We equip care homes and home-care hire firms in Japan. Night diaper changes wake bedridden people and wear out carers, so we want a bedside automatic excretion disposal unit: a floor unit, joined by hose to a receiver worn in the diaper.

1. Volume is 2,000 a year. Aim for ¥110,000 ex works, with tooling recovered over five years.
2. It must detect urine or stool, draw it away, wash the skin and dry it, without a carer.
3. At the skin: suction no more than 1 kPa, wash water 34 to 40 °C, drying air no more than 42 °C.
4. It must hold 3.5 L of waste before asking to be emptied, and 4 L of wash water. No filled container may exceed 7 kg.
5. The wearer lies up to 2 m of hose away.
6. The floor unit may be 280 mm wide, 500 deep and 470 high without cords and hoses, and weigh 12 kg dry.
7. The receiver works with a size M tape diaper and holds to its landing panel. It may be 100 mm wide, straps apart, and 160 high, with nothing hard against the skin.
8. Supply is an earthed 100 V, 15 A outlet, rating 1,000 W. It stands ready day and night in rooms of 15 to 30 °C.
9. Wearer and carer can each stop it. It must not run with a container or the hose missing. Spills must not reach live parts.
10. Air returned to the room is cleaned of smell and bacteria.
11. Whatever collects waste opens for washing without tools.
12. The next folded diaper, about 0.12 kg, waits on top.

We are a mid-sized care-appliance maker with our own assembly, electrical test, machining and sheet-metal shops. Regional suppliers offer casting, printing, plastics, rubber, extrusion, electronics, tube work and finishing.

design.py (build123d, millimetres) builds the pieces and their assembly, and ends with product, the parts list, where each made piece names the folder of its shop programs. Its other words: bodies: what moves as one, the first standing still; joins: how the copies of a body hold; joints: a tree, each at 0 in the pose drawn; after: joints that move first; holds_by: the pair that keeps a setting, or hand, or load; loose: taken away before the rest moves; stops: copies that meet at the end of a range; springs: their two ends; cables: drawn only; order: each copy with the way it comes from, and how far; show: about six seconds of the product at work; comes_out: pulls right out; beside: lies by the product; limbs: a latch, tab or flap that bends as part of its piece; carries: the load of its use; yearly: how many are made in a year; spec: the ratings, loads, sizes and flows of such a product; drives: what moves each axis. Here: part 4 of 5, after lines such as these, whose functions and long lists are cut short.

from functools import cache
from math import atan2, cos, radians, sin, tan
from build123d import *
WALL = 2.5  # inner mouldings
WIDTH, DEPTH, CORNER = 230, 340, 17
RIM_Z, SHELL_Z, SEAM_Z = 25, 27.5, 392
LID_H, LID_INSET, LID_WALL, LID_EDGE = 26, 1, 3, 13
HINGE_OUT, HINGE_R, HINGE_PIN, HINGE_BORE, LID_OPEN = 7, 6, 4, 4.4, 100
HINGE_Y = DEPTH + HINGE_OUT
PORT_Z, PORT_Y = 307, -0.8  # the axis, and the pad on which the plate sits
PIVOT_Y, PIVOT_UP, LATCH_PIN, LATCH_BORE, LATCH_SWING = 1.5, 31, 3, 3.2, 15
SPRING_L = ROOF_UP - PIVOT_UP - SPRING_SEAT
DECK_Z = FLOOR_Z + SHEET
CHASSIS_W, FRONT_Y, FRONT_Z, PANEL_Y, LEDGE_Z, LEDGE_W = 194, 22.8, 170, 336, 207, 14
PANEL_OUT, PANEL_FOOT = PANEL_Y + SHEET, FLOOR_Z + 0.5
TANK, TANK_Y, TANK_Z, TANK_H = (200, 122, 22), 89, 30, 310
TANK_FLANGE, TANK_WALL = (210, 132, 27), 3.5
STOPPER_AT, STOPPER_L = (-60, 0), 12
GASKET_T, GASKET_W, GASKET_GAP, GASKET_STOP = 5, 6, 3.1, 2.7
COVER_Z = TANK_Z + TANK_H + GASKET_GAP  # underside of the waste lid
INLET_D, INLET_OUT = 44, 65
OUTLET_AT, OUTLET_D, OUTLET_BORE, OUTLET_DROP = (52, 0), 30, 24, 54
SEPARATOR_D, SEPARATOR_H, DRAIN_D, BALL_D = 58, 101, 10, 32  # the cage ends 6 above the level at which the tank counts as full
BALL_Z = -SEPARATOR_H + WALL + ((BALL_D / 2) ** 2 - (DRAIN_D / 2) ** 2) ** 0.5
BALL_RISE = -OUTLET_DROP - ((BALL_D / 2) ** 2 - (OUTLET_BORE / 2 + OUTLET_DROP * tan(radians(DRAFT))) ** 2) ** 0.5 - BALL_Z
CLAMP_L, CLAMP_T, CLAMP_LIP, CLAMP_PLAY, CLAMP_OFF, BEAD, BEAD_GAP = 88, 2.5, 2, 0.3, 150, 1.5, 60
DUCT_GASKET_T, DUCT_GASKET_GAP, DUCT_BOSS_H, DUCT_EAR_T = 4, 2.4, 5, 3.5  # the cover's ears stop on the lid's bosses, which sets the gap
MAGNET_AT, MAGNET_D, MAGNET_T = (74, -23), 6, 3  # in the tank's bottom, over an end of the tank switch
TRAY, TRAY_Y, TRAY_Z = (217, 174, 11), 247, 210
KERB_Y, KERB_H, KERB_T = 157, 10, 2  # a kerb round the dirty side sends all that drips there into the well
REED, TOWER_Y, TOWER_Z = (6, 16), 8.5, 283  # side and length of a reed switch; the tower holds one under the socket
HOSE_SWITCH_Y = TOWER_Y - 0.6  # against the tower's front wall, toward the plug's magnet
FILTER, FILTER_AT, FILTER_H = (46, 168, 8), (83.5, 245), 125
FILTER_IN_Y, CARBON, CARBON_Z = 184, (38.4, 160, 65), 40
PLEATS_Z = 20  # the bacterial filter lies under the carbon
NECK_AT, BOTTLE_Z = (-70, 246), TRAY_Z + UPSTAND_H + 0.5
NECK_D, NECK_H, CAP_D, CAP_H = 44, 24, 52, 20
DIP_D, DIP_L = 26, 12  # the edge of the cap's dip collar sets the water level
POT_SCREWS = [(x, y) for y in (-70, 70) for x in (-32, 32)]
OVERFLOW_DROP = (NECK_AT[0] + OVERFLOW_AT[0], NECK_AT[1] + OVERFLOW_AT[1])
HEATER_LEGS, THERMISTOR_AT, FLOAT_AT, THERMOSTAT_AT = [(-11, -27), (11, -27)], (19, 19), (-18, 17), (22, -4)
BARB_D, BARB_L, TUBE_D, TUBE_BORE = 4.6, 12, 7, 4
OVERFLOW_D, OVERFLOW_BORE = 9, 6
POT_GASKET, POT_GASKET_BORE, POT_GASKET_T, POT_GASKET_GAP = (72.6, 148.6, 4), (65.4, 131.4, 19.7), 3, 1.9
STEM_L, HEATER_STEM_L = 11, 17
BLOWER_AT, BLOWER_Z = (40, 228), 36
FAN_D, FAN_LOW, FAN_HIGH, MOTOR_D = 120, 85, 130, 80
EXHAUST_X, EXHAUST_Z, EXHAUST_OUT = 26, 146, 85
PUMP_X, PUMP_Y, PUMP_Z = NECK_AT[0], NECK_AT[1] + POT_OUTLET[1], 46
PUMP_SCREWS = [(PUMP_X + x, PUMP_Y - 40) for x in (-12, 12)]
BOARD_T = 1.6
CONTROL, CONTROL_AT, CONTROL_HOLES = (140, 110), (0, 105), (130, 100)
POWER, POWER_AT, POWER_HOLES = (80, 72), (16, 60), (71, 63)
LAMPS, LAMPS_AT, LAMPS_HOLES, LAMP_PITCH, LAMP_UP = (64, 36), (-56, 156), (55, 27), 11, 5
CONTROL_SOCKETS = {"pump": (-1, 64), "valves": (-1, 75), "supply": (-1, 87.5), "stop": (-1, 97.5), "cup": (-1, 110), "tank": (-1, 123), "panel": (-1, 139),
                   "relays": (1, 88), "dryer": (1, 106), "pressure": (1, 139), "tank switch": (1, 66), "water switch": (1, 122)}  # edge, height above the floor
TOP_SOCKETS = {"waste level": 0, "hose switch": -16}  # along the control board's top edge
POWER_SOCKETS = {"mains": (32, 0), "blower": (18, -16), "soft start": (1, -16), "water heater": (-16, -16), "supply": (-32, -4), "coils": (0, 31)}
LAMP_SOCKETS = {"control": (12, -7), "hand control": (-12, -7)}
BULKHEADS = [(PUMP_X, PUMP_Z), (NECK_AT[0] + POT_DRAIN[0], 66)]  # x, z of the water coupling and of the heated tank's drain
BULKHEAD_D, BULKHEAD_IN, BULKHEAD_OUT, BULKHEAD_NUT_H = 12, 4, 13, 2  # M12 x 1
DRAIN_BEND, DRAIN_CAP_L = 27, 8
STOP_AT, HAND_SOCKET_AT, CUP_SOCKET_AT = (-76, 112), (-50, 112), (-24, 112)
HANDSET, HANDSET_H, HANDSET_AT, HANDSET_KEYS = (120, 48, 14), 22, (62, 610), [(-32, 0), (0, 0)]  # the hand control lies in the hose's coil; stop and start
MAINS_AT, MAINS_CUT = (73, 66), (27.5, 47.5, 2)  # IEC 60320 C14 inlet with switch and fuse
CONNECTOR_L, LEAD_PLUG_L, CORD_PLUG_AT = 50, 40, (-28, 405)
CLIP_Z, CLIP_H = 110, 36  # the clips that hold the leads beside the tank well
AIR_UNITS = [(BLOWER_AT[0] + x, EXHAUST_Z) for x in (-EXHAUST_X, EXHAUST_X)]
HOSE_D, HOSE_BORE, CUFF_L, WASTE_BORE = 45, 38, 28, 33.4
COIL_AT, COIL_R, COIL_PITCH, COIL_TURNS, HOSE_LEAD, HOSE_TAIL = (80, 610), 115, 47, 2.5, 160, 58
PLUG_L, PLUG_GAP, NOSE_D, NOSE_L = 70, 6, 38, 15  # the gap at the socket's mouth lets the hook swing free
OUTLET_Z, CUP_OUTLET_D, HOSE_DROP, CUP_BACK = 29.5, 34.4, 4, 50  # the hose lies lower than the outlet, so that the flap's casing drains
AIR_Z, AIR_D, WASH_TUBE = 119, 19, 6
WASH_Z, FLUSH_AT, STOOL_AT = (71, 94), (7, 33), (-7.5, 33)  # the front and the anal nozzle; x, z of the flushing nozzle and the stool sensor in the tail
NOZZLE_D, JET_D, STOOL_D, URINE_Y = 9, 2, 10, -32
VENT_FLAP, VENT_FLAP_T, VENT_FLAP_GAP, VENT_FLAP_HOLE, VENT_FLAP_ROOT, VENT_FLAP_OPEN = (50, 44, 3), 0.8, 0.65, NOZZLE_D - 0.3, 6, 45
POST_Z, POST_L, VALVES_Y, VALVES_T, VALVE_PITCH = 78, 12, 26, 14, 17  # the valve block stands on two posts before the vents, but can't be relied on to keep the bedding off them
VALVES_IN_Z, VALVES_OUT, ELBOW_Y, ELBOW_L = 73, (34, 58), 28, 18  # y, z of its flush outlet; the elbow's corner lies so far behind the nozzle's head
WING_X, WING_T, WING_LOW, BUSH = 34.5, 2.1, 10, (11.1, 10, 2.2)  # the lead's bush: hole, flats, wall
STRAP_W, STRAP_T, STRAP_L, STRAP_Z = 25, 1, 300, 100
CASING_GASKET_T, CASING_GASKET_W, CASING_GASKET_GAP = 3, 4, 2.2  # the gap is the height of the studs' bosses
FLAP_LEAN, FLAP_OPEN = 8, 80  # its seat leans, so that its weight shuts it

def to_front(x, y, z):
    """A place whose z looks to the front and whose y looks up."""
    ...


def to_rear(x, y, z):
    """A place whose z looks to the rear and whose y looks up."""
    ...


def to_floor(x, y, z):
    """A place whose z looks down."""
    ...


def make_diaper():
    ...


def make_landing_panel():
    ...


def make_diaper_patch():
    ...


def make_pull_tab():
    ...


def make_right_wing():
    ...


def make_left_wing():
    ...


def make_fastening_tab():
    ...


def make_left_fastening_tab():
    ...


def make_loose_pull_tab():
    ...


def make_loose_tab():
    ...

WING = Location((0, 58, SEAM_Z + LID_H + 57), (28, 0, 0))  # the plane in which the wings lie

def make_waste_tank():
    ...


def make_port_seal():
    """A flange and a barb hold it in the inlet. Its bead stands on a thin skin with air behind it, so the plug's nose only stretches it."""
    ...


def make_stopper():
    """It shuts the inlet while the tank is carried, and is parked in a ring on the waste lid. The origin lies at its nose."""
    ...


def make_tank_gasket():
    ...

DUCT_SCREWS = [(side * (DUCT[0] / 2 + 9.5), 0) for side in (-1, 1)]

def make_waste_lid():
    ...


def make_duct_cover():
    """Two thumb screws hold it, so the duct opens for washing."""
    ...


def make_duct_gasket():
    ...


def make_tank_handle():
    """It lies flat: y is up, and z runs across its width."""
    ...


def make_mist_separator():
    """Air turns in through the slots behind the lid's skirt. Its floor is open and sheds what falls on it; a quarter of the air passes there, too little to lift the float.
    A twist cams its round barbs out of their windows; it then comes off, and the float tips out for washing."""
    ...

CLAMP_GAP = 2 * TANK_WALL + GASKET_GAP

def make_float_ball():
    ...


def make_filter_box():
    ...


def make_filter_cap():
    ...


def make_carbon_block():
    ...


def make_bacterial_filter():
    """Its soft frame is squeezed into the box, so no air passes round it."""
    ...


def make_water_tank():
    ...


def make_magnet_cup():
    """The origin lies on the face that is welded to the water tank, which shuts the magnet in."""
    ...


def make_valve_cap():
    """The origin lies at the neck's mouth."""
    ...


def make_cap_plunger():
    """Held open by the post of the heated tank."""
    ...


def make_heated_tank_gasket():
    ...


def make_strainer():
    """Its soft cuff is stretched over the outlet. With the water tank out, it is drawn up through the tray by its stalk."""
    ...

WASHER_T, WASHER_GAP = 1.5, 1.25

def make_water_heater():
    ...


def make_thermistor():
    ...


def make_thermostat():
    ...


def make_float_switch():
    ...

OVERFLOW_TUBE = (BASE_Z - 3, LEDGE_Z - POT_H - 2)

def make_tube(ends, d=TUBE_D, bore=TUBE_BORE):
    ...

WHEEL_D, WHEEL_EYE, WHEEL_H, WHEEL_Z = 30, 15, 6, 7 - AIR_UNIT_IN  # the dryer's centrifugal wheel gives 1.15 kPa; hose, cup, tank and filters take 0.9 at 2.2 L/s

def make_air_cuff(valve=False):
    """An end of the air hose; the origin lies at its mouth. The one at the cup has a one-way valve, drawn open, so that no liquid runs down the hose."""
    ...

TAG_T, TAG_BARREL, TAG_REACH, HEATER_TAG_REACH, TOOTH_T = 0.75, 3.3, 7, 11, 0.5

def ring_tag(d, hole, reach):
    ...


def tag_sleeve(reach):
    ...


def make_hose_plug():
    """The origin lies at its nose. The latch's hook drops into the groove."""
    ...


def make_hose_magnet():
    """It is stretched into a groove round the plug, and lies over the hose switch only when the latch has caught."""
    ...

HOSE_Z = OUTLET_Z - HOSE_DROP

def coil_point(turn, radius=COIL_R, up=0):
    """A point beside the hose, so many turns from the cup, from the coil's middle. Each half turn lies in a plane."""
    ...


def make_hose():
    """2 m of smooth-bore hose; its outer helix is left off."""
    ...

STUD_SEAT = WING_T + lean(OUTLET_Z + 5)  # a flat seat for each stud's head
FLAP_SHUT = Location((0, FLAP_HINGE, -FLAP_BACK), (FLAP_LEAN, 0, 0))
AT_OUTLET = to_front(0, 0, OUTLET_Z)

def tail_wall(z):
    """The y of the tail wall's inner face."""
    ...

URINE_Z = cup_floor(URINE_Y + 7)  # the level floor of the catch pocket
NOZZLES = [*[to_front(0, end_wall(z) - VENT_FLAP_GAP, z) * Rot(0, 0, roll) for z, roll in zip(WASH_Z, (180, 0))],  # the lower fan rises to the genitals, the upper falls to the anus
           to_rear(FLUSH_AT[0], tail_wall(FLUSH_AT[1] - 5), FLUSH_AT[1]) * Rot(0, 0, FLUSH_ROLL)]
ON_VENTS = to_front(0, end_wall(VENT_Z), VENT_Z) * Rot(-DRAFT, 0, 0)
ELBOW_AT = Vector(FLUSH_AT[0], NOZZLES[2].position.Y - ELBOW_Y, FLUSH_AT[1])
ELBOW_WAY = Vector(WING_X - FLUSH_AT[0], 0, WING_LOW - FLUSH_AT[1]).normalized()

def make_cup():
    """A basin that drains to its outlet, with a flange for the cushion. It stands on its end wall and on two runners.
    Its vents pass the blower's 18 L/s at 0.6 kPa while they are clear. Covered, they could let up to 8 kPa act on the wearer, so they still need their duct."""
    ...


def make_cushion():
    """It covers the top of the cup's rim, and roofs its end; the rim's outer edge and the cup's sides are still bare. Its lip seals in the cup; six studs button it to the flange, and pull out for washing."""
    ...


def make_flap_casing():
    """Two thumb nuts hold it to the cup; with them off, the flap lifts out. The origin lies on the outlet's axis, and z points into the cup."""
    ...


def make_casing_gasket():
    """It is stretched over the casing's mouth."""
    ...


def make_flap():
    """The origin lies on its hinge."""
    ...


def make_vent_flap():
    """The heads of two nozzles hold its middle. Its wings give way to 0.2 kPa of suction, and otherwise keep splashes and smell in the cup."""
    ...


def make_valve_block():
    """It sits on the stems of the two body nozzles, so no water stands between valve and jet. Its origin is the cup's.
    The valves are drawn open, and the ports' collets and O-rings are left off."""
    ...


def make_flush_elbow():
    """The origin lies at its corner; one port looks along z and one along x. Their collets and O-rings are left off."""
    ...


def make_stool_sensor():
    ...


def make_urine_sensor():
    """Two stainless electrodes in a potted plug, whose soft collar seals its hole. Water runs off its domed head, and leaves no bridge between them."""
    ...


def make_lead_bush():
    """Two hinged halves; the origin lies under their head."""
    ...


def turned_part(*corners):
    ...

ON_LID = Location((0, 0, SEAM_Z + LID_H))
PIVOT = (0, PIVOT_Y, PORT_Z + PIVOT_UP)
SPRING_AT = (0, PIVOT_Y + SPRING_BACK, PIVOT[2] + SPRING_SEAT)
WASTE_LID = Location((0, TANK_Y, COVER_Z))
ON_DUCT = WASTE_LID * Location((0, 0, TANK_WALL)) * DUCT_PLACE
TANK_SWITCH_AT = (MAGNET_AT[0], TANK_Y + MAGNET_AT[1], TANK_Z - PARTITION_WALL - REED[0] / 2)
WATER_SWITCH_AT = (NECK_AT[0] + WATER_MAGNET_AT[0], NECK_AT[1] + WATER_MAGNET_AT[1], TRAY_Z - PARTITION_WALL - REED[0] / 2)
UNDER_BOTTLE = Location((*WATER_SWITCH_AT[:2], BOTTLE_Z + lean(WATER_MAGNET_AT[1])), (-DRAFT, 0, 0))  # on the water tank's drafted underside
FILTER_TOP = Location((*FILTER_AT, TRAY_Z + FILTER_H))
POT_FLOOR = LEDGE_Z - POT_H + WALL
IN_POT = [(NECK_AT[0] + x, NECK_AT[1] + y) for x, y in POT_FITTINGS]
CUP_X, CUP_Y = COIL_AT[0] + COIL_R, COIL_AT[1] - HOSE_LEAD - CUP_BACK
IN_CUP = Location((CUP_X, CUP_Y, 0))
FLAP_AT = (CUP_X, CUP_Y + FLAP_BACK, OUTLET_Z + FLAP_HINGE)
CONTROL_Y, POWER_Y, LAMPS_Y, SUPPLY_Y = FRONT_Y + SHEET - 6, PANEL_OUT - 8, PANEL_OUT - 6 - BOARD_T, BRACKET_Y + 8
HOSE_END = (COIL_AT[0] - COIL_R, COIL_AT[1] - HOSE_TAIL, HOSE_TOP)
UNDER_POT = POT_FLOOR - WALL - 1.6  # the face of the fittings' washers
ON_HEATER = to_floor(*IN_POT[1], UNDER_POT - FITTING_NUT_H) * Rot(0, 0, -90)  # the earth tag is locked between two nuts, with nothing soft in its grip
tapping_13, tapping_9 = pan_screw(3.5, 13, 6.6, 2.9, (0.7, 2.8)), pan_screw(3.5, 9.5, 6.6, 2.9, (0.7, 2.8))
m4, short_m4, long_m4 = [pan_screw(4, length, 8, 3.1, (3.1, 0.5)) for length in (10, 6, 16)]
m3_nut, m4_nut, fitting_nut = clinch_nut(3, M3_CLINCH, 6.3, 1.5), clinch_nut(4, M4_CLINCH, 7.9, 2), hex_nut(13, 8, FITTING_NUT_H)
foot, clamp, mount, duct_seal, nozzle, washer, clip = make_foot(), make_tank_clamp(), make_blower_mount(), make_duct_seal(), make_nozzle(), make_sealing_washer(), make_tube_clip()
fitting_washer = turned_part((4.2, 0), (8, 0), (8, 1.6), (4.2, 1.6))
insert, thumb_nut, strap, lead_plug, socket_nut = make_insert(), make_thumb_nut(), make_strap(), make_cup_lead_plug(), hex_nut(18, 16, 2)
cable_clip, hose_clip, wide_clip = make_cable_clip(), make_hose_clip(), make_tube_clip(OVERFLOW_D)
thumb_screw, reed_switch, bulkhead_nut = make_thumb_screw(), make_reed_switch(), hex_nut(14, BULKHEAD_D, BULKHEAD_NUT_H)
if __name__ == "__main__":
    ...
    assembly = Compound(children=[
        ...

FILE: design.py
        Location((*NECK_AT, LEDGE_Z - (POT_GASKET_GAP + POT_GASKET_T) / 2)) * make_heated_tank_gasket(),  # Heated tank gasket-1
        Location((*OVERFLOW_DROP, OVERFLOW_TUBE[0])) * make_tube(OVERFLOW_TUBE, OVERFLOW_D, OVERFLOW_BORE),  # Overflow tube-1
        Location((*OVERFLOW_DROP, OVERFLOW_TUBE[1] - 4)) * wide_clip,  # Overflow tube clip-1
        *[Location((NECK_AT[0] + x, NECK_AT[1] + y, TRAY_Z)) * tapping_13 for x, y in POT_SCREWS],  # Heated tank screw
        Location((PUMP_X, PUMP_Y, POT_FLOOR)) * make_strainer(),  # Strainer-1
        *[Location((x, y, POT_FLOOR + (WASHER_GAP - WASHER_T) / 2)) * washer for x, y in IN_POT],  # Sealing washer
        Location((*NECK_AT, POT_FLOOR + WASHER_GAP)) * make_water_heater(),  # Water heater-1
        Location((*IN_POT[2], POT_FLOOR + WASHER_GAP)) * make_thermistor(),  # Thermistor-1
        Location((*IN_POT[3], POT_FLOOR + WASHER_GAP)) * make_float_switch(),  # Water level switch-1
        Location((*IN_POT[4], POT_FLOOR + WASHER_GAP)) * make_thermostat(),  # Thermostat-1
        *[to_floor(x, y, POT_FLOOR - WALL) * fitting_washer for x, y in IN_POT],  # Fitting washer
        ON_HEATER * ring_tag(11.6, 8.4, HEATER_TAG_REACH),  # Heater earth tag-1
        ON_HEATER * tag_sleeve(HEATER_TAG_REACH),  # Heater tag sleeve-1
        *[to_floor(x, y, UNDER_POT) * fitting_nut for x, y in IN_POT],  # Fitting nut
        ON_HEATER * Location((0, 0, TAG_T)) * fitting_nut,  # Heater earth nut-1
        Location((*NECK_AT, BOTTLE_Z)) * make_water_tank(),  # Water tank-1
        UNDER_BOTTLE * make_magnet_cup(),  # Magnet cup-1
        UNDER_BOTTLE * Location((0, 0, -MAGNET_T - 0.2)) * turned_part((0, 0), (MAGNET_D / 2, 0), (MAGNET_D / 2, MAGNET_T), (0, MAGNET_T)),  # Water tank magnet-1
        Location((*NECK_AT, BOTTLE_Z - NECK_H)) * make_valve_cap(),  # Valve cap-1
        Location((*NECK_AT, BOTTLE_Z - NECK_H)) * make_cap_plunger(),  # Cap plunger-1
        Location((*FILTER_AT, TRAY_Z)) * make_filter_box(),  # Deodoriser box-1
        Location((*FILTER_AT, TRAY_Z + PLEATS_Z)) * make_bacterial_filter(),  # Bacterial filter-1
        Location((*FILTER_AT, TRAY_Z + CARBON_Z)) * make_carbon_block(),  # Carbon filter-1
        FILTER_TOP * make_filter_cap(),  # Deodoriser cap-1
        Location((0, TANK_Y, TANK_Z)) * make_waste_tank(),  # Waste tank-1
        Location((MAGNET_AT[0], TANK_Y + MAGNET_AT[1], TANK_Z)) * turned_part((0, 0), (MAGNET_D / 2, 0), (MAGNET_D / 2, MAGNET_T), (0, MAGNET_T)),  # Tank magnet-1
        to_front(0, TANK_Y - INLET_OUT, PORT_Z) * make_port_seal(),  # Port seal-1
        WASTE_LID * Location((0, 0, -(GASKET_GAP + GASKET_T) / 2)) * make_tank_gasket(),  # Tank gasket-1
        WASTE_LID * make_waste_lid(),  # Waste lid-1
        ON_DUCT * Location((0, 0, (DUCT_GASKET_GAP - DUCT_GASKET_T) / 2)) * make_duct_gasket(),  # Duct gasket-1
        ON_DUCT * Location((0, 0, DUCT_GASKET_GAP)) * make_duct_cover(),  # Duct cover-1
        *[ON_DUCT * Location((x, y, DUCT_BOSS_H)) * insert for x, y in DUCT_SCREWS],  # Duct insert
        *[ON_DUCT * Location((x, y, DUCT_BOSS_H + DUCT_EAR_T)) * thumb_screw for x, y in DUCT_SCREWS],  # Duct screw
        WASTE_LID * Rot(0, 0, 90) * to_front(0, 0, TANK_WALL) * make_tank_handle(),  # Tank handle-1
        WASTE_LID * Location(OUTLET_AT) * make_mist_separator(),  # Mist separator-1
        WASTE_LID * Location((*OUTLET_AT, BALL_Z)) * make_float_ball(),  # Overflow float-1
        WASTE_LID * Location((*STOPPER_AT, TANK_WALL)) * make_stopper(),  # Inlet stopper-1
        *[WASTE_LID * Rot(0, 0, turn) * to_front(TANK_FLANGE[1] / 2, 0, TANK_WALL - CLAMP_GAP / 2) * clamp for turn in (-90, 90)],  # Tank clamp
        Location(COIL_AT) * make_hose(),  # Waste hose-1
        to_rear(*HOSE_END) * Location((0, 0, -PLUG_L)) * make_hose_plug(),  # Hose plug-1
        to_rear(*HOSE_END) * Location((0, 0, -PLUG_L)) * make_hose_magnet(),  # Hose magnet-1
        *[to_rear(*end) * Location((0, 0, CUFF_L / 2)) * hose_clip for end in (HOSE_END, (CUP_X, CUP_Y + CUP_BACK, HOSE_Z))],  # Hose clip
        IN_CUP * make_cup(),  # Cup-1
        IN_CUP * make_cushion(),  # Cup cushion-1
        *[IN_CUP * Location((side * (WING_X + 1), 0, STRAP_Z), (0, 90 - 90 * side, 0)) * strap for side in (-1, 1)],  # Cup strap
        IN_CUP * AT_OUTLET * make_flap_casing(),  # Flap casing-1
        IN_CUP * AT_OUTLET * Location((0, 0, -(CASING_GASKET_GAP + CASING_GASKET_T) / 2)) * make_casing_gasket(),  # Casing gasket-1
        IN_CUP * AT_OUTLET * FLAP_SHUT * make_flap(),  # Backflow flap-1
        *[IN_CUP * to_front(x, -STUD_SEAT, OUTLET_Z) * long_m4 for x in (-WING_X, WING_X)],  # Casing stud
        *[IN_CUP * to_rear(x, CASING_GASKET_GAP, OUTLET_Z) * insert for x in (-WING_X, WING_X)],  # Stud insert
        *[IN_CUP * to_rear(x, CASING_GASKET_GAP + WALL, OUTLET_Z) * thumb_nut for x in (-WING_X, WING_X)],  # Thumb nut
        *[IN_CUP * place * nozzle for place in NOZZLES],  # Nozzle
        IN_CUP * ON_VENTS * make_vent_flap(),  # Vent flap-1
        IN_CUP * make_valve_block(),  # Water valve block-1
        *[IN_CUP * to_rear(x, POST_L + 3, POST_Z) * tapping_13 for x in (-WING_X, WING_X)],  # Valve screw
        IN_CUP * Location(Plane(ELBOW_AT, ELBOW_WAY, (0, 1, 0))) * make_flush_elbow(),  # Flush elbow-1
        IN_CUP * to_rear(STOOL_AT[0], tail_wall(STOOL_AT[1] - 6), STOOL_AT[1]) * make_stool_sensor(),  # Stool sensor-1
        IN_CUP * Location((0, URINE_Y, URINE_Z)) * make_urine_sensor(),  # Urine sensor-1
        IN_CUP * to_rear(1.5 - WING_X, 0, WING_LOW) * Rot(0, 0, 90) * make_lead_bush(),  # Lead bush-1
        IN_CUP * to_rear(0, 3, AIR_Z) * make_air_cuff(True),  # Air check valve-1
        ON_LID * make_diaper(),  # Diaper-1
        ON_LID * make_landing_panel(),  # Diaper landing panel-1
        ON_LID * make_diaper_patch(),  # Diaper patch-1
        ON_LID * make_pull_tab(),  # Diaper pull tab-1
        WING * make_right_wing(),  # Diaper right wing-1
        WING * make_left_wing(),  # Diaper left wing-1
        WING * Location((0, 0, 2)) * make_fastening_tab(),  # Diaper right tab-1
        WING * Location((0, 0, 2)) * make_left_fastening_tab(),  # Diaper left wing tab-1
        ON_LID * Location((0, 0, 5)) * make_loose_tab(),  # Diaper left tab-1
        ON_LID * Location((0, 0, 4.2)) * make_loose_pull_tab(),  # Diaper left pull tab-1
    ])


def copies(name, count):
    return [f"{name}-{k + 1}" for k in range(count)]


def made(name, material, finish, **more):
    return {name: {"folder": name.lower().replace(" ", "_"), "material": material, "finish": finish, **more}}


def bought(name, what, material, finish, grams, **more):
    return {name: {"bought": what, "material": material, "finish": finish, "grams": grams, **more}}


def standard(what, *names, **more):
    return {name: {"bought": what, **more} for name in names}


def thread(male, d, pitch, z0, z1, at=(0, 0)):
    return {"male": male, "d": d, "pitch": pitch, "from": [*at, z0], "to": [*at, z1]}


def put(names, way=None, travel=20, **more):
    return {"put": [names] if isinstance(names, str) else names, **({"from": way, "travel": travel} if way else {}), **more}


def group(name, *steps):
    return {"group": name, "steps": list(steps)}


def earthing(stud):
    """The steps that build up the first or second earth stud."""
    way = (UP, FRONT)[stud - 1]
    tags = [put([f"Earth tag-{k}", f"Earth tag sleeve-{k}"], way) for k in (2 * stud - 1, 2 * stud)]
    return [put(f"Toothed washer-{stud}", way), *tags, put(f"Earth washer-{stud}", way), put(f"Earth nut-{stud}", way)]


def cable(d, finish, *corners):
    """A lead that runs straight between those corners, and round each in a bend of four diameters."""
    corners = [Vector(c) for c in corners]
    ways = [(b - a).normalized() for a, b in zip(corners, corners[1:])]
    through = [(corners[0], ways[0])]
    for k in range(1, len(corners) - 1):
        room = min((corners[k] - corners[k - 1]).length * (0.9 if k == 1 else 0.48), (corners[k + 1] - corners[k]).length * (0.9 if k == len(corners) - 2 else 0.48))
        back = min(max(4 * d * tan(radians(ways[k - 1].get_angle(ways[k])) / 2), 2 * d), room)
        through += [(corners[k] - ways[k - 1] * back, ways[k - 1]), (corners[k] + ways[k] * back, ways[k])]
    return {"d": d, "finish": finish, "through": [["frame", list(p), list(w)] for p, w in [*through, (corners[-1], ways[-1])]]}


def twin(d, colours, *corners):
    """The two cores of a circuit, side by side."""
    return [cable(d, f"{colour} rubber", *[Vector(c) + Vector(1, 1, 1) * side * 0.4 * d for c in corners]) for side, colour in zip((-1, 1), colours)]


AC, DC, SIGNAL = ("brown", "blue"), ("red", "black"), ("white", "black")
LANE_X, PLUG_Y = 108, CONTROL_Y - BOARD_T - 2


def from_control(socket, slot, up=0):
    """From a socket at the control board's edge round the tank well, and through that one of eight places in the clip."""
    side, z = CONTROL_SOCKETS[socket]
    held = CLIP_Z + (slot - 3.5) * (CLIP_H - 4) / 8
    return [(side * (CONTROL[0] / 2 - 3), PLUG_Y, z + up), (side * LANE_X, PLUG_Y, z + up), (side * LANE_X, TANK_Y - 20, held), (side * LANE_X, TANK_Y + 20, held)]


def from_power(socket, across=0, up=0, out=28):
    """Straight out of a socket on the power board."""
    x, z = POWER_AT[0] + POWER_SOCKETS[socket][0] + across, POWER_AT[1] + POWER_SOCKETS[socket][1] + up
    return [(x, POWER_Y - BOARD_T - 2, z), (x, POWER_Y - out, z)]


def from_lamps(socket):
    x, z = LAMPS_AT[0] - LAMP_SOCKETS[socket][0], LAMPS_AT[1] + LAMP_SOCKETS[socket][1]
    return [(x, LAMPS_Y - 2, z), (x, LAMPS_Y - 26, z)]

def along_hose(d, finish, in_cup, radius, up, turns, *to_panel):
    """A line that runs through those places and ways on the cup, lies so many turns round the coil beside the hose, and goes on to the panel."""
    middle = Vector(COIL_AT)
    through = [(IN_CUP.position + Vector(p), w) for p, w in in_cup]
    through += [((middle.X + radius + d / 4, middle.Y - 60, 54), (0, 1, -0.3 - d / 100))]
    through += [(middle + coil_point(k / 8, radius, up), coil_point(k / 8 + 0.01, radius) - coil_point(k / 8 - 0.01, radius)) for k in range(1, round(8 * turns) + 1)]
    return {"d": d, "finish": finish, "through": [["frame", list(p), list(Vector(w).normalized())] for p, w in [*through, *to_panel]]}


def on_cup(d, finish, *through):
    """A line through those places and ways on the cup."""
    return {"d": d, "finish": finish, "through": [["frame", list(IN_CUP.position + Vector(p)), list(Vector(w).normalized())] for p, w in through]}


def under_cup(x):
    """Along a side of the trough, through the hole in its wing, and up into the valve block."""
    return [*[((x, y, WING_LOW), REAR) for y in (-70, -12, 12)], ((x, VALVES_OUT[0], WING_LOW + 22), UP), ((x, *VALVES_OUT), UP)]


WHITE, GREY, NATURAL = "#ecebe6 plastic", "#9a9c9e plastic", "#dfe2dc plastic"
UP, DOWN, FRONT, REAR, RIGHT, LEFT = [0, 0, 1], [0, 0, -1], [0, -1, 0], [0, 1, 0], [1, 0, 0], [-1, 0, 0]
BLOWER = "bypass vacuum motor 100 V 600 W 20000 rpm 17 kPa, two sealed ball bearings, thermal protector, with suppression capacitor"
PUMP = "diaphragm water pump with DC motor 24 V 10 W 3000 rpm 1 L/min, EPDM valves, bypass opening at 1 bar, with suppression capacitor"
MAINS_INLET = "IEC appliance inlet with switch and fuse, C14, 10 A, snap-in, 1.5 mm"
STOP_SWITCH = "panel push button 16 mm, latching, normally closed, 3 A"
HAND_CONTROL = "bedside hand control IP54 with latching stop button 3 A, start button and four lamps, on 2.5 m of lead"
DRYER_UNIT = "warm-air dryer 24 V: centrifugal fan with brushless motor 10 W 30000 rpm, 2.2 L/s at 1 kPa, PTC heater 48 W, outlet thermistor 10k, thermostat 50 C, thermal fuse, intake filter, finger guard"
VALVE_CAP, NAPPY = "water tank cap with spring valve, dip collar and silicone seal, 44 mm", "tape-type adult diaper, size M, folded"
TAG_M4, TAG_M8 = [f"crimp ring terminal {size}, red, 0.5-1.5 mm2" for size in ("M4", "M8")]
REED_SWITCH = "potted reed switch 16 x 6 x 6, normally open, 10 to 15 AT, 0.5 A, self-adhesive"
STEM, BULKHEAD = thread(True, 8, 1, 0, -STEM_L), thread(True, BULKHEAD_D, 1, 0, BULKHEAD_OUT)
DIAPER_COPIES = [f"Diaper{part}-1" for part in ("", " landing panel", " patch", " pull tab", " right wing", " left wing", " right tab", " left wing tab", " left tab", " left pull tab")]
HOSE_UNIT = ["Cup-1", "Cup cushion-1", "Flap casing-1", "Casing gasket-1", "Waste hose-1", "Hose plug-1", "Stool sensor-1", "Urine sensor-1", "Lead bush-1", "Air check valve-1",
             "Vent flap-1", "Water valve block-1", "Flush elbow-1", "Hose magnet-1", *copies("Nozzle", 3),
             *[c for name in ("Hose clip", "Cup strap", "Stud insert", "Casing stud", "Thumb nut", "Valve screw") for c in copies(name, 2)]]
HAND_UNIT = ["Hand control-1", "Hand stop button-1", "Start button-1"]
TANK_OUT = {"lid": LID_OPEN, "waste tank": 375}
FAN_EYE = [*BLOWER_AT, BLOWER_Z + FAN_HIGH]
VALVES_INLET = (0, VALVES_Y + 2 * VALVES_T, VALVES_IN_Z)
VENT_WINGS = {"left vent wing": -1, "right vent wing": 1}

product = {
    "name": "Bedside automatic excretion disposal robot",
    "yearly": 2000,
    "pieces": {
        **made("Shell", "ABS V0", WHITE), **made("Base", "ABS V0", WHITE), **made("Lid", "ABS", "#5f7fbe plastic"),
        **made("Port plate", "ABS", "#e2e2da plastic"), **made("Socket", "PP", "#f1f0ea plastic"), **made("Latch", "acetal (POM)", "#f4f2e6 plastic"),
        **made("Latch spring", "stainless steel 304", "stainless steel"),
        **made("Chassis", "galvanised steel DX51D", "zinc steel"), **made("Service panel", "galvanised steel DX51D", "zinc steel"),
        **made("Supply bracket", "galvanised steel DX51D", "zinc steel"), **made("Splash guard", "galvanised steel DX51D", "zinc steel"), **made("Partition", "ABS V0", GREY),
        **made("Waste tank", "PP", NATURAL), **made("Waste lid", "PP", GREY), **made("Duct cover", "PP", GREY), **made("Tank handle", "PP", GREY),
        **made("Mist separator", "PP", NATURAL), **made("Tank clamp", "PP", "#5f7fbe plastic"),
        **made("Tank gasket", "foam", "#c9ccd0 rubber"), **made("Heated tank gasket", "foam", "#c9ccd0 rubber"), **made("Casing gasket", "foam", "#c9ccd0 rubber"),  # soft closed-cell silicone sponge, 35 kPa at 25%
        **made("Duct gasket", "foam", "#c9ccd0 rubber"), **made("Vent flap", "silicone", "#cfe0ea rubber"), **made("Pitot tube", "stainless steel 304", "stainless steel"),
        **made("Port seal", "silicone", "#45474a rubber"), **made("Duct seal", "silicone", "#45474a rubber"), **made("Face seal", "silicone", "#45474a rubber"),
        **made("Deodoriser box", "PP", "#4c4f54 plastic"), **made("Deodoriser cap", "PP", "#4c4f54 plastic"),
        **made("Water tank", "HDPE", "#d5e3ec plastic", threads=[thread(True, NECK_D, 3, -NECK_H, CAP_H - 3 - NECK_H)]), **made("Heated tank", "PP", NATURAL),
        **made("Magnet cup", "HDPE", "#d5e3ec plastic"), **made("Drip tray", "PP", GREY),
        **made("Lower blower housing", "PP-GF30", "#33353a plastic"), **made("Upper blower housing", "PP-GF30", "#33353a plastic"), **made("Blower mount", "rubber EPDM", "black rubber"),
        **made("Control board", "FR4", "green circuit board"), **made("Power board", "FR4", "green circuit board"), **made("Panel board", "FR4", "green circuit board"),
        **made("Hose plug", "acetal (POM)", WHITE), **made("Cup", "PP", WHITE), **made("Flap casing", "PP", WHITE), **made("Backflow flap", "PP", NATURAL),
        **made("Nozzle", "acetal (POM)", WHITE), **made("Cup cushion", "silicone", "#cfe0ea rubber"),
        **bought("Blower motor", BLOWER, "steel and copper", "zinc steel", 950), **bought("Blower rotor", BLOWER, "steel and aluminium", "aluminium", 500),
        **bought("Water pump", PUMP, "PP and steel", "black plastic", 140, threads=[thread(False, 4, 0.7, DECK_Z - PUMP_Z, DECK_Z - PUMP_Z + 7, (x - PUMP_X, y - PUMP_Y)) for x, y in PUMP_SCREWS]),
        **bought("Pump rotor", PUMP, "steel and copper", "steel", 45),
        **bought("Water valve block", "potted block of three 2/2 water solenoid valves 24 V 3 W, normally closed, IP67, EPDM seals, inlet thermistor 10k, push-in ports 6 mm, ten-core lead",
                 "POM and copper", "white plastic", 110),
        **bought("Water coupling", "self-closing bulkhead push-in coupling 6 mm, M12 x 1, EPDM seals, barb for 4 mm tube, with 2.7 m of PU tube 4 x 6", "acetal", "white plastic", 4, threads=[BULKHEAD]),
        **bought("Flush elbow", "push-in union elbow 6 mm, EPDM seals", "acetal", "white plastic", 4),
        **bought("Drain fitting", "bulkhead fitting M12 x 1, barb for 6 mm tube", "acetal", "white plastic", 3, threads=[BULKHEAD]),
        **bought("Drain cap", "screw cap M12 x 1 with EPDM seal", "acetal", "white plastic", 2, threads=[thread(False, BULKHEAD_D, 1, -DRAIN_CAP_L, 0)]),
        **bought("Bulkhead nut", "thin panel nut M12x1, hexagon 14, 2 thick, brass", "brass", "nickel", 1, threads=[thread(False, BULKHEAD_D, 1, 0, BULKHEAD_NUT_H)]),
        **bought("Duct screw", "knurled thumb screw M4 x 8, with collar, head 16 x 9.5", "stainless steel 303", "stainless steel", 8.4, threads=[thread(True, 4, 0.7, 0, -8)]),
        **bought("Hose switch", REED_SWITCH, "ABS", "black plastic", 1), **bought("Tank switch", REED_SWITCH, "ABS", "black plastic", 1),
        **bought("Water tank switch", REED_SWITCH, "ABS", "black plastic", 1),
        **bought("Hose magnet", "flexible magnet ring 40 x 37 x 8, neodymium in NBR, 0.6 T, radial field", "rubber", "black rubber", 7.5),
        **bought("Exhaust silencer", "flanged exhaust silencer 30 mm, foam lined", "PBT-GF30", "black plastic", 45),
        **bought("Vacuum relief valve", "snap-in vacuum relief valve 26 mm, opens at 8 kPa, 20 L/s", "PP", "white plastic", 6),
        **bought("Air hose cuff", "22 mm cuff ISO 5356-1, moulded on 3 m of 19 mm air hose in an 8 mm foam sleeve", "silicone", "#c9ccd0 rubber", 9),
        **bought("Air check valve", "22 mm cuff ISO 5356-1 with one-way valve, moulded on the air hose", "silicone", "#c9ccd0 rubber", 10),
        **bought("Air heater", DRYER_UNIT, "PPS-GF40 and ceramic", "black plastic", 70), **bought("Dryer fan", DRYER_UNIT, "PBT-GF30", "black plastic", 3),
        **bought("Water heater", "tubular immersion heater 100 V 250 W, earthed sheath with thermostat pocket, moulded-on leads", "stainless steel 316", "stainless steel", 50,
                 threads=[thread(True, 8, 1, 0, -HEATER_STEM_L, leg) for leg in HEATER_LEGS]),
        **bought("Thermostat", "immersion thermostat 45 C with one-shot thermal fuse 72 C, 10 A, moulded-on leads", "stainless steel 304", "stainless steel", 14, threads=[STEM]),
        **bought("Thermistor", "NTC thermistor probe 10k, M8", "stainless steel 304", "stainless steel", 9, threads=[STEM]),
        **bought("Water level switch", "float switch with reed contact, M8, 0.5 A", "PP", "white plastic", 7, threads=[STEM]),
        **bought("Waste level sensor", "capacitive level sensor 5 V, self-adhesive", "ABS", "black plastic", 8),
        **bought("Suction pressure sensor", "differential pressure sensor 5 V, 0 to 2 kPa, one barbed port and one socket", "PBT-GF30", "black plastic", 5),
        **bought("Pitot sleeve", "silicone tube 2.5 x 6, 7 long", "silicone", "clear", 0.2),
        **bought("Sensor grommet", "rubber grommet for an 8 mm hole, 8 x 5, 1.5 mm panel", "rubber", "black rubber", 0.5, flexible=True),
        **bought("Stool sensor", "potted optical reflex sensor 5 V, 10 mm, range 120 mm", "PC", "black plastic", 3),
        **bought("Urine sensor", "potted two-electrode conductivity probe 10 mm, electrodes of 316, self-sealing", "TPE", "black plastic", 2),
        **bought("Cup strap", "hook-and-loop webbing 25 x 300", "fabric", "#f0eeec fabric", 6, flexible=True),
        **bought("Inlet stopper", "pull-tab plug 38 mm", "LDPE", "#5f7fbe plastic", 5),
        **bought("Bacterial filter", "pleated hydrophobic filter H13 in a foam frame", "foam and PTFE", "white fabric", 25),
        **bought("Power supply", "potted power supply 100 to 240 V to 24 V, 3.75 A, 90 W, medical grade", "PBT-GF30 V0 and resin", "black plastic", 200),
        **bought("Mains inlet", MAINS_INLET, "PA6 V0", "black plastic", 27), **bought("Main switch rocker", MAINS_INLET, "PC", "red plastic", 1.5),
        **bought("Cord connector", "IEC C13 connector 15 A 125 V, moulded on the mains cord", "PVC", "black plastic", 30),
        **bought("Mains plug", "mains plug 15 A 125 V with 15 mA earth-leakage breaker, on 2 m of three-core cord", "PC", "white plastic", 95),
        **bought("Stop switch", STOP_SWITCH, "stainless steel 304", "stainless steel", 14, threads=[thread(True, 16, 1, 0, -15)]), **bought("Stop button", STOP_SWITCH, "PC", "red plastic", 1),
        **bought("Hand control", HAND_CONTROL, "ABS", "white plastic", 70), **bought("Hand stop button", HAND_CONTROL, "PC", "red plastic", 2), **bought("Start button", HAND_CONTROL, "PC", "green plastic", 1),
        **bought("Hand control socket", "GX aviation connector, 16 mm panel socket, 9 pins, 4 A", "zinc alloy", "nickel", 12, threads=[thread(True, 16, 1, 0, 11.5)]),
        **bought("Hand control plug", "GX aviation connector, 16 mm cable plug, 9 pins, 4 A", "zinc alloy", "nickel", 24, threads=[thread(False, 16, 1, 4.5, 11.5)]),
        **bought("Switch nut", "panel nut M16 x 1, 3 high", "brass", "nickel", 2.4, threads=[thread(False, 16, 1, 0, 3)]),
        **bought("Sensor socket", "GX aviation connector, 16 mm panel socket, 10 pins, 3 A", "zinc alloy", "nickel", 12, threads=[thread(True, 16, 1, 0, 11.5)]),
        **bought("Socket nut", "panel nut M16 x 1, 2 high", "brass", "nickel", 1.4, threads=[thread(False, 16, 1, 0, 2)]),
        **bought("Sensor plug", "GX aviation connector, 16 mm cable plug, 10 pins, 3 A", "zinc alloy", "nickel", 24, threads=[thread(False, 16, 1, 4.5, 11.5)]),
        **bought("Earth tag", TAG_M4, "copper, tinned", "tin", 0.56), **bought("Earth tag sleeve", TAG_M4, "PVC", "red plastic", 0.08),
        **bought("Heater earth tag", TAG_M8, "copper, tinned", "tin", 0.71), **bought("Heater tag sleeve", TAG_M8, "PVC", "red plastic", 0.08),
        **bought("Toothed washer", "toothed lock washer M4, DIN 6797 A, 4.3 x 8 x 0.5", "spring steel", "zinc steel", 0.1),
        **bought("Lead bush", "strain relief bushing, hole 11.1 x 10, round cord 6", "PA6", "black plastic", 1.2),
        **bought("Cable clip", "self-adhesive flat cable clip 36 x 8", "PA6", "white plastic", 3),
        **bought("Hinge pin", "grooved pin 4 x 16, round head, steel, ISO 8746", "mild steel", "zinc steel", 2),
        **{f"{name} washer": {"bought": "spring lock washer M4, DIN 127 B, 4.1 x 7.6 x 0.9", "material": "spring steel", "finish": "zinc steel", "grams": 0.2}
           for name in ("Earth", "Service panel", "Bracket", "Pump", "Guard")},
        **bought("Valve cap", VALVE_CAP, "PP", "white plastic", 18, threads=[thread(False, NECK_D, 3, 0, CAP_H - 3)]), **bought("Cap plunger", VALVE_CAP, "acetal", "white plastic", 2),
        **bought("Strainer", "push-on mesh strainer with soft cuff and pull stalk, 7 mm", "silicone", "white plastic", 2),
        **bought("Sealing washer", "flat seal 8 x 13 x 1.5", "silicone", "#c9ccd0 rubber", 0.2),
        **bought("Suction tube", "silicone tube 4 x 7", "silicone", "clear", 2, tube=TUBE_D), **bought("Pressure tube", "silicone tube 4 x 7", "silicone", "clear", 1, tube=TUBE_D),
        **bought("Overflow tube", "silicone tube 6 x 9", "silicone", "clear", 5, tube=OVERFLOW_D), **bought("Spill tube", "silicone tube 6 x 9", "silicone", "clear", 8, tube=OVERFLOW_D),
        **bought("Drain tube", "silicone tube 6 x 9", "silicone", "clear", 4, tube=OVERFLOW_D),
        **{f"{name} tube clip": {"bought": f"spring band hose clip {d} mm", "material": "stainless steel 301", "finish": "stainless steel", "grams": 0.6}
           for name, d in (("Suction", TUBE_D), ("Pressure", TUBE_D), ("Overflow", OVERFLOW_D), ("Spill", OVERFLOW_D), ("Drain", OVERFLOW_D))},
        **bought("Hose clip", "stepless ear hose clip 45 mm", "stainless steel 304", "stainless steel", 6),
        **bought("Carbon filter", "activated carbon honeycomb block in a 2 mm foam sleeve", "activated carbon", "black", 145),
        **bought("Overflow float", "hollow float ball 32 mm, 5 mm wall", "PP", "orange plastic", 10),
        **bought("Waste hose", "smooth-bore suction hose 38 mm with soft cuffs, 2 m", "PVC, soft rubber cuffs", "#c9ccd0 plastic", 850),
        **bought("Foot", "rubber foot 20 x 12, screw hole M4, 9 kg", "rubber", "black rubber", 4),
        **bought("Diaper", NAPPY, "fabric", "#f0eeec fabric", 105, prop=True), **bought("Diaper landing panel", NAPPY, "fabric", "#74c6c4 fabric", 4, prop=True),
        **bought("Diaper patch", NAPPY, "fabric", "#f2f0e2 fabric", 0.5, prop=True), **bought("Diaper pull tab", NAPPY, "fabric", "#0b5a32 plastic", 0.1, prop=True),
        **bought("Diaper right wing", NAPPY, "fabric", "#f0eeec fabric", 3, prop=True), **bought("Diaper left wing", NAPPY, "fabric", "#f0eeec fabric", 3, prop=True),
        **bought("Diaper right tab", NAPPY, "fabric", "#e6e6d8 fabric", 0.5, prop=True), **bought("Diaper left tab", NAPPY, "fabric", "#e6e6d8 fabric", 0.5, prop=True),
        **bought("Diaper left wing tab", NAPPY, "fabric", "#e6e6d8 fabric", 0.3, prop=True), **bought("Diaper left pull tab", NAPPY, "fabric", "#0b5a32 plastic", 0.1, prop=True),
        **standard("ISO2338 3x50", "Latch pin", finish="stainless steel"),
        **standard("ISO7045 M4x16", "Casing stud", finish="stainless steel"), **standard("INSERT M4x4", "Stud insert", "Duct insert"), **standard("MAGNET 6x3", "Tank magnet", "Water tank magnet"),
        **standard("DIN466 M4", "Thumb nut", finish="stainless steel"),
        **standard("TAPPING 2.9x13", "Lower port screw", finish="stainless steel"), **standard("TAPPING 2.9x9.5", "Upper port screw", finish="stainless steel"),
        **standard("TAPPING 3.5x13", "Housing screw", "Heated tank screw", "Valve screw", finish="stainless steel"), **standard("TAPPING 3.5x9.5", "Blower screw", "Partition screw", finish="stainless steel"),
        **standard("ISO7045 M3x6", "Shell screw", "Control board screw", "Power board screw", "Panel board screw", "Supply screw", "Air unit screw", finish="stainless steel"),
        **standard("ISO7045 M4x10", "Foot screw", "Pump screw", finish="stainless steel"), **standard("ISO7045 M4x6", "Bracket screw", "Service panel screw", "Guard screw", finish="stainless steel"),
        **standard("CLINCH M4", "Chassis nut", "Tab nut", "Bracket nut", "Guard nut"), **standard("CLINCH M3", "Panel nut"), **standard("STUD M4x10", "Earth stud"),
        **standard("STANDOFF M3x3", "Shell standoff"), **standard("STANDOFF M3x6", "Control standoff", "Panel standoff"), **standard("STANDOFF M3x8", "Power standoff", "Supply standoff"),
        **standard("ISO4032 M4", "Earth nut"), **standard("ISO4035 M8x1", "Fitting nut", "Heater earth nut", finish="stainless steel"), **standard("ISO7089 M8", "Fitting washer", finish="stainless steel"),
    },
    "bodies": {
        "frame": ["Base-1"], "lid": ["Lid-1"], "diaper": DIAPER_COPIES, "latch": ["Latch-1"], "blower rotor": ["Blower rotor-1"], "pump rotor": ["Pump rotor-1"],
        "waste tank": ["Waste tank-1", "Port seal-1", "Tank magnet-1"],
        "waste lid": ["Waste lid-1", "Tank gasket-1", "Duct gasket-1", "Duct cover-1", *copies("Duct insert", 2), *copies("Duct screw", 2), "Tank handle-1", "Mist separator-1"],
        "front clamp": ["Tank clamp-1"], "rear clamp": ["Tank clamp-2"],
        "float": ["Overflow float-1"], "water tank": ["Water tank-1", "Magnet cup-1", "Water tank magnet-1", "Valve cap-1", "Cap plunger-1"], "flap": ["Backflow flap-1"],
        "rocker": ["Main switch rocker-1"], "stop button": ["Stop button-1"], "start button": ["Start button-1"], "hand stop button": ["Hand stop button-1"],
        "dryer fan": ["Dryer fan-1"], "stopper": ["Inlet stopper-1"], "drain cap": ["Drain cap-1"],
    },
    "joins": [
        *[[c, "Chassis-1", "press"] for c in ["Earth stud-1", *copies("Chassis nut", 4), *copies("Tab nut", 2), *copies("Guard nut", 2), *copies("Control standoff", 4)]],
        *[[c, "Service panel-1", "press"] for c in ["Earth stud-2", *copies("Panel nut", 4), *copies("Shell standoff", 2), *copies("Power standoff", 4), *copies("Panel standoff", 4)]],
        *[[c, "Supply bracket-1", "press"] for c in copies("Bracket nut", 2) + copies("Supply standoff", 4)],
        *[[c, "Shell-1", "press"] for c in copies("Hinge pin", 2)], ["Mains inlet-1", "Service panel-1", "snap"],
        ["Cord connector-1", "Mains inlet-1", "press"], ["Deodoriser box-1", "Duct seal-1", "press"],  # both are plugged in, and pulled out by hand
        ["Duct seal-1", "Upper blower housing-1", "snap"], ["Duct seal-2", "Exhaust silencer-1", "snap"], ["Face seal-1", "Deodoriser cap-1", "snap"],
        ["Vacuum relief valve-1", "Upper blower housing-1", "snap"], *[[c, "Pitot sleeve-1", "press"] for c in ("Pitot tube-1", "Suction pressure sensor-1")], ["Air hose cuff-1", "Air heater-1", "press"],
        ["Sensor grommet-1", "Upper blower housing-1", "snap"], ["Suction pressure sensor-1", "Sensor grommet-1", "press"], ["Strainer-1", "Heated tank-1", "press"],
        *[[c, "Partition-1", "glue"] for c in ["Waste level sensor-1", "Hose switch-1", "Tank switch-1", "Water tank switch-1", *copies("Cable clip", 2)]],  # by their own adhesive pads
        ["Suction tube-1", "Water pump-1", "press"], ["Suction tube-1", "Heated tank-1", "press"], ["Pressure tube-1", "Water pump-1", "press"], ["Pressure tube-1", "Water coupling-1", "press"],
        *[[c, "Suction tube-1", "clamp"] for c in copies("Suction tube clip", 2)], *[[c, "Pressure tube-1", "clamp"] for c in copies("Pressure tube clip", 2)],
        ["Overflow tube-1", "Heated tank-1", "press"], ["Overflow tube clip-1", "Overflow tube-1", "clamp"], ["Spill tube-1", "Partition-1", "press"], ["Spill tube clip-1", "Spill tube-1", "clamp"],
        ["Drain tube-1", "Heated tank-1", "press"], ["Drain tube-1", "Drain fitting-1", "press"], *[[c, "Drain tube-1", "clamp"] for c in copies("Drain tube clip", 2)],
        # The welds join PP to PP, and HDPE to HDPE, on flat faces, by hot plate; their melt allowance is left off
        ["Deodoriser cap-1", "Deodoriser box-1", "weld"], ["Tank handle-1", "Waste lid-1", "weld"],
        ["Magnet cup-1", "Water tank-1", "weld"], ["Water tank magnet-1", "Magnet cup-1", "press"],
        ["Mist separator-1", "Waste lid-1", "snap"], *[[c, "Waste lid-1", "press"] for c in ["Duct gasket-1", *copies("Duct insert", 2)]], ["Tank magnet-1", "Waste tank-1", "press"],
        ["Port seal-1", "Waste tank-1", "snap"], ["Tank gasket-1", "Waste lid-1", "press"], ["Casing gasket-1", "Flap casing-1", "press"],  # the gaskets are only stretched over their rims
        *[[c, "Cup-1", "snap"] for c in ["Cup cushion-1", "Stool sensor-1", "Urine sensor-1", "Lead bush-1", *copies("Nozzle", 3)]], *[[c, "Cup-1", "press"] for c in ["Air check valve-1", *copies("Stud insert", 2)]],
        *[[c, "Cup-1", "sew"] for c in copies("Cup strap", 2)], *[["Vent flap-1", c, "press"] for c in copies("Nozzle", 2)],  # it is stretched over their shanks
        *[[c, "Water valve block-1", "press"] for c in copies("Nozzle", 2)], ["Flush elbow-1", "Nozzle-3", "press"],  # the push-in ports' collets
        ["Waste hose-1", "Flap casing-1", "press"], ["Hose plug-1", "Waste hose-1", "press"], ["Hose magnet-1", "Hose plug-1", "snap"], *[[c, "Waste hose-1", "clamp"] for c in copies("Hose clip", 2)],
    ],
    "joints": [
        {"name": "lid", "type": "hinge", "on": "frame", "moves": "lid", "at": [0, HINGE_Y, SEAM_Z], "axis": LEFT, "range": [0, LID_OPEN], "holds_by": "hand"},
        {"name": "diaper", "type": "slide", "on": "frame", "moves": "diaper", "at": [0, DEPTH / 2, SEAM_Z + LID_H], "axis": UP, "range": [0, 360], "loose": True},
        {"name": "latch", "type": "hinge", "on": "frame", "moves": "latch", "at": PIVOT, "axis": RIGHT, "range": [0, LATCH_SWING]},
        {"name": "blower", "type": "hinge", "on": "frame", "moves": "blower rotor", "at": FAN_EYE, "axis": UP},
        {"name": "pump", "type": "hinge", "on": "frame", "moves": "pump rotor", "at": [PUMP_X, PUMP_Y - 30, PUMP_Z], "axis": REAR},
        {"name": "waste tank", "type": "slide", "on": "frame", "moves": "waste tank", "at": [0, TANK_Y, TANK_Z], "axis": UP, "range": [0, TANK_OUT["waste tank"]], "comes_out": True, "holds_by": "hand", "after": {"lid": LID_OPEN}},
        *[{"name": name, "type": "slide", "on": "waste tank", "moves": name, "at": [0, TANK_Y + side * TANK_FLANGE[1] / 2, COVER_Z], "axis": LEFT, "range": [0, CLAMP_OFF], "comes_out": True,
           "holds_by": [copy, "Waste lid-1"], "after": TANK_OUT} for name, side, copy in (("front clamp", -1, "Tank clamp-1"), ("rear clamp", 1, "Tank clamp-2"))],
        {"name": "waste lid", "type": "slide", "on": "waste tank", "moves": "waste lid", "at": [0, TANK_Y, COVER_Z], "axis": UP, "range": [0, SEPARATOR_H + 10], "comes_out": True, "holds_by": "hand",
         "after": {**TANK_OUT, "front clamp": CLAMP_OFF, "rear clamp": CLAMP_OFF}},
        {"name": "float", "type": "slide", "on": "waste lid", "moves": "float", "at": [OUTLET_AT[0], TANK_Y + OUTLET_AT[1], COVER_Z + BALL_Z], "axis": UP, "range": [0, BALL_RISE], "holds_by": "load"},
        {"name": "water tank", "type": "slide", "on": "frame", "moves": "water tank", "at": [*NECK_AT, BOTTLE_Z], "axis": UP, "range": [0, 220 + DIP_L], "comes_out": True, "holds_by": "hand", "after": {"lid": LID_OPEN}},
        {"name": "flap", "type": "hinge", "on": "frame", "moves": "flap", "at": FLAP_AT, "axis": RIGHT, "range": [0, FLAP_OPEN], "holds_by": "load"},
        {"name": "main switch", "type": "hinge", "on": "frame", "moves": "rocker", "at": [MAINS_AT[0], PANEL_OUT + 2, MAINS_AT[1] + 14], "axis": UP, "range": [0, 18]},
        {"name": "stop", "type": "slide", "on": "frame", "moves": "stop button", "at": [STOP_AT[0], PANEL_OUT + 2, STOP_AT[1]], "axis": FRONT, "range": [0, 2.5]},
        *[{"name": name, "type": "slide", "on": "frame", "moves": f"{name} button", "at": [HANDSET_AT[0] + x, HANDSET_AT[1] + y, HANDSET_H], "axis": DOWN, "range": [0, 2.5]}
          for name, (x, y) in zip(("hand stop", "start"), HANDSET_KEYS)],
        {"name": "dryer fan", "type": "hinge", "on": "frame", "moves": "dryer fan", "at": [AIR_UNITS[1][0], PANEL_OUT + WHEEL_Z + WHEEL_H + 4, EXHAUST_Z], "axis": REAR},
        {"name": "drain cap", "type": "screw", "on": "frame", "moves": "drain cap", "at": [BULKHEADS[1][0], PANEL_Y + BULKHEAD_OUT, BULKHEADS[1][1]], "axis": REAR, "pitch": 1,
         "range": [0, 360 * (DRAIN_CAP_L + 2)], "comes_out": True},
        {"name": "stopper", "type": "slide", "on": "waste lid", "moves": "stopper", "at": [STOPPER_AT[0], TANK_Y + STOPPER_AT[1], COVER_Z + TANK_WALL], "axis": UP, "range": [0, STOPPER_L + 3],
         "comes_out": True, "holds_by": "hand", "after": {"lid": LID_OPEN}},
    ],
    "stops": [
        {"joint": "lid", "at": 0, "between": ["Lid-1", "Shell-1"]}, {"joint": "lid", "at": LID_OPEN, "between": ["Lid-1", "Shell-1"]},
        {"joint": "latch", "at": 0, "between": ["Latch-1", "Port plate-1"]}, {"joint": "latch", "at": LATCH_SWING, "between": ["Latch-1", "Port plate-1"]},
        {"joint": "waste tank", "at": 0, "between": ["Waste tank-1", "Partition-1"]}, {"joint": "water tank", "at": 0, "between": ["Water tank-1", "Partition-1"]},
        {"joint": "front clamp", "at": 0, "between": ["Tank clamp-1", "Waste tank-1"]}, {"joint": "rear clamp", "at": 0, "between": ["Tank clamp-2", "Waste tank-1"]},
        {"joint": "waste lid", "at": 0, "between": ["Tank gasket-1", "Waste tank-1"]}, {"joint": "stopper", "at": 0, "between": ["Inlet stopper-1", "Waste lid-1"]},
        {"joint": "float", "at": 0, "between": ["Overflow float-1", "Mist separator-1"]}, {"joint": "float", "at": BALL_RISE, "between": ["Overflow float-1", "Waste lid-1"]},
        {"joint": "flap", "at": 0, "between": ["Backflow flap-1", "Cup-1"]}, {"joint": "flap", "at": FLAP_OPEN, "between": ["Backflow flap-1", "Flap casing-1"]},
        {"joint": "drain cap", "at": 0, "between": ["Drain cap-1", "Drain fitting-1"]},
    ],
    "limbs": [{"name": name, "of": "Vent flap-1", "box": [[min(side * VENT_FLAP_ROOT, side * VENT_FLAP[0]), -VENT_FLAP[1], -1], [max(side * VENT_FLAP_ROOT, side * VENT_FLAP[0]), VENT_FLAP[1], 2]],
               "at": list((IN_CUP * ON_VENTS * Pos(side * VENT_FLAP_ROOT, 0, VENT_FLAP_T / 2)).position), "axis": list(ON_VENTS.y_axis.direction * -side), "range": [0, VENT_FLAP_OPEN]} for name, side in VENT_WINGS.items()],
    "springs": [{"copy": "Latch spring-1", "from": ["latch", SPRING_AT], "to": ["frame", [*SPRING_AT[:2], SPRING_AT[2] + SPRING_L]]}],
    "drives": [
        {"joint": "blower", "by": ["Blower motor-1", "Blower rotor-1"], "rated": 0.2, "peak": 0.5, "speed": 120000, "brake": False},
        {"joint": "pump", "by": ["Water pump-1", "Pump rotor-1"], "rated": 0.02, "peak": 0.06, "speed": 18000, "brake": False},
        {"joint": "dryer fan", "by": ["Air heater-1", "Dryer fan-1"], "rated": 0.002, "peak": 0.004, "speed": 180000, "brake": False},
    ],
    # Electrics
    #   100 V AC: earth-leakage plug > cord > inlet, slow fuse of 10 A and two-pole switch > power board J1. 9.3 A at most, with blower and water heater both on.
    #     Earth goes to the service panel's stud, on to the chassis's, and from there to the blower's frame and the water heater's sheath.
    #     K2 starts the blower through an inrush thermistor, and K1 then bridges that > J2 > blower, 6 A.  K3 > J3 > thermostat and thermal fuse > water heater, 2.5 A.  J4 > power supply.
    #     The heater stays on through the wash: a spray of 3 s takes 50 mL and cools the heated tank by 3 K, and the pause of 18 s gives 4.5 K back.
    #   24 V, 3.75 A: power supply > control board J1. The stop buttons of the panel and of the hand control lie in series (J4) between this and the drive rail, so either drops all that follow.
    #     Washing, 1.8 A at the pump's start: Q1 > J2 > pump, 0.42 A.  Q2-4 > J3 > sensor socket > three water valves on the cup, 0.13 A each.  Q5-7 > J8 > power board J5 > relay coils, 17 mA each.
    #     The flushing valve sprays first, until the valve block's thermistor reads 35 C: three sprays take the cold water out of the tube. The body valves open only between 35 and 39 C.
    #     Drying, 2.5 A, with the blower off: Q8 > J9 > dryer fan, 0.42 A.  Q9 > J9 > its heater, 2 A, held to 44 C by its thermistor; the air reaches the cup at 38 C in a room of 22 C.
    #   5 V, 0.1 A: regulator U2 > controller U1 and the sensors.
    #     J5 > sensor socket > stool sensor and urine sensor.  J3 > the valve block's thermistor.  J6 > thermistor and water level switch.  J9 > dryer's thermistor.  J11 > waste level sensor.
    #     J13 > hose switch, J14 > tank switch and J15 > water tank switch, in series: no cycle starts or goes on unless the plug is latched and both tanks are down.
    #     J10 > suction pressure sensor: 0.65 to 0.95 kPa in a good cycle. The pump runs only between 0.4 and 1.1: less is a blocked hose, a covered vent or a shut float, and more an open tank.
    #     J7 > panel board J1 > four lamps, and through its J2 and the socket the hand control's lamps and start button.
    #   The control board's plugs differ in series or ways; only the two 5 V sensors (J10, J11) and the three reed switches (J13, J14, J15) share a kind, and a swap of those harms nothing.
    "cables": [  # the inner leads' plugs, push-on terminals and ties are left off
        # The mains cord is 2 m long, and drawn shorter
        cable(7, "black rubber", (MAINS_AT[0], PANEL_OUT + CONNECTOR_L, MAINS_AT[1] - 13.5), (MAINS_AT[0], 425, 52), (130, 440, 20), (140, 375, 3.5), (45, 368, 3.5), (40, CORD_PLUG_AT[1], 15),
              (CORD_PLUG_AT[0] + 35, CORD_PLUG_AT[1], 15)),
        cable(2.8, "brown rubber", *from_power("mains", up=4, out=40), (77, 290, 80), (77, 305, 80)),
        cable(2.8, "blue rubber", *from_power("mains", up=-4, out=35), (69, 294, 80), (69, 305, 80)),
        cable(2.8, "green rubber", (73, 305, 54.5), (73, 288, 54.5), (98, 288, 66), (98, 322, 84), (86, 333.8, 94), (86, 333.8, 103)),
        cable(2.8, "green rubber", (74, 333, 108), (67, 333, 101), (72, 296, 100), (110, 292, 70), (110, 292, 19.4), (101, 292, 19.4)),
        cable(2.4, "green rubber", (67, 292, 18.7), (46, 292, 20), (46, 292, 67), (46, 272, 67)),
        *twin(2.4, AC, *from_power("blower"), (40, 296, 66), (40, 272, 67)),
        cable(2.4, "brown rubber", *from_power("water heater", -4, out=34), (-34, 280, 70), (-36, 242, 96), (-48, 242, 102), (-48, 242, 125)),
        cable(2.4, "white rubber", (-48, 242, 125), (-48, 240, 106), (-59, 219, 106), (-59, 219, 119)),
        cable(2.4, "blue rubber", *from_power("water heater", 4, out=32), (-38, 280, 64), (-42, 230, 92), (-81, 219, 100), (-81, 219, 119)),
        cable(2.4, "green rubber", (67, 292, 18.7), (0, 294, 18.7), (-34, 270, 30), (-40, 256, 70), (-59, 254, 96), (-59, 254, 127.7), (-59, 240, 127.7)),
        *twin(2, AC, *from_power("supply", out=34), (-28, 272, 84), (-30, 204, 104), (-44, 196, 151), (-66, 196, 149.5), (-66, 175, 149.5)),
        *twin(1.5, DC, *from_control("pump", 0), (-LANE_X, PUMP_Y - 66, 50), (-88, PUMP_Y - 66, 46)),
        cable(3.5, "grey rubber", *from_control("valves", 1), (-LANE_X, 254, 84), (-48, 254, 84), (-20, 286, 108), (-20, 325, 110)),
        *twin(1.5, DC, *from_control("supply", 2), (-LANE_X, 196, 88), (-66, 196, 80.5), (-66, 175, 80.5)),
        cable(1.8, "red rubber", *from_control("stop", 3, 1), (-LANE_X, 284, 98), (-80, 284, 112), (-80, 305, 112)),
        cable(1.8, "red rubber", (-72, 305, 112), (-72, 292, 112), (-54, 292, 112), (-54, 325, 112)),
        cable(1.8, "black rubber", *from_control("stop", 2.5, -1), (-LANE_X, 288, 95), (-50, 288, 108), (-50, 325, 108)),
        cable(3.5, "grey rubber", *from_control("cup", 4), (-LANE_X, 250, 103), (-50, 250, 92), (-24, 290, 112), (-24, 325, 112)),
        *twin(1.3, SIGNAL, *from_control("tank", 5, -2), (-LANE_X, 240, 114), (-98, 263, 110), (-88, 263, 110), (-88, 263, 125)),
        *twin(1.3, SIGNAL, *from_control("tank", 6, 2), (-LANE_X, 226, 126), (-84, 246, 110), (-51, 265, 110), (-51, 265, 125)),
        cable(3.5, "grey rubber", *from_control("panel", 7), (-LANE_X - 2, 304, 149), *from_lamps("control")[::-1]),
        cable(3.5, "grey rubber", *from_lamps("hand control"), (-48, 294, 114), (-48, 325, 114)),
        cable(3.5, "grey rubber", *from_control("relays", 0), (LANE_X, 296, 92), *from_power("coils")[::-1]),
        cable(4.5, "grey rubber", *from_control("dryer", 3), (LANE_X, 296, 106), (66, 314, 104), (66, 314, 125)),
        cable(2.5, "grey rubber", *from_control("pressure", 7), (LANE_X, 164, 195), (65, 168, 195), (65, 188, 195)),
        *twin(1.3, SIGNAL, (CONTROL[0] / 2 - 3, PLUG_Y, CONTROL_SOCKETS["tank switch"][1]), (LANE_X, PLUG_Y, CONTROL_SOCKETS["tank switch"][1]), (LANE_X, *TANK_SWITCH_AT[1:]),
              (TANK_SWITCH_AT[0] + REED[1], *TANK_SWITCH_AT[1:])),
        *twin(1.3, SIGNAL, *from_control("water switch", 5), (LANE_X, 176, 201), (12, 176, 201), (12, *WATER_SWITCH_AT[1:]), (WATER_SWITCH_AT[0] + REED[1], *WATER_SWITCH_AT[1:])),
        *twin(1.3, SIGNAL, (TOP_SOCKETS["hose switch"], PLUG_Y, CONTROL_AT[1] + CONTROL[1] / 2 - 3), (TOP_SOCKETS["hose switch"], PLUG_Y, 190), (0, HOSE_SWITCH_Y, 235), (0, HOSE_SWITCH_Y, TOWER_Z - KERB_T - REED[1])),
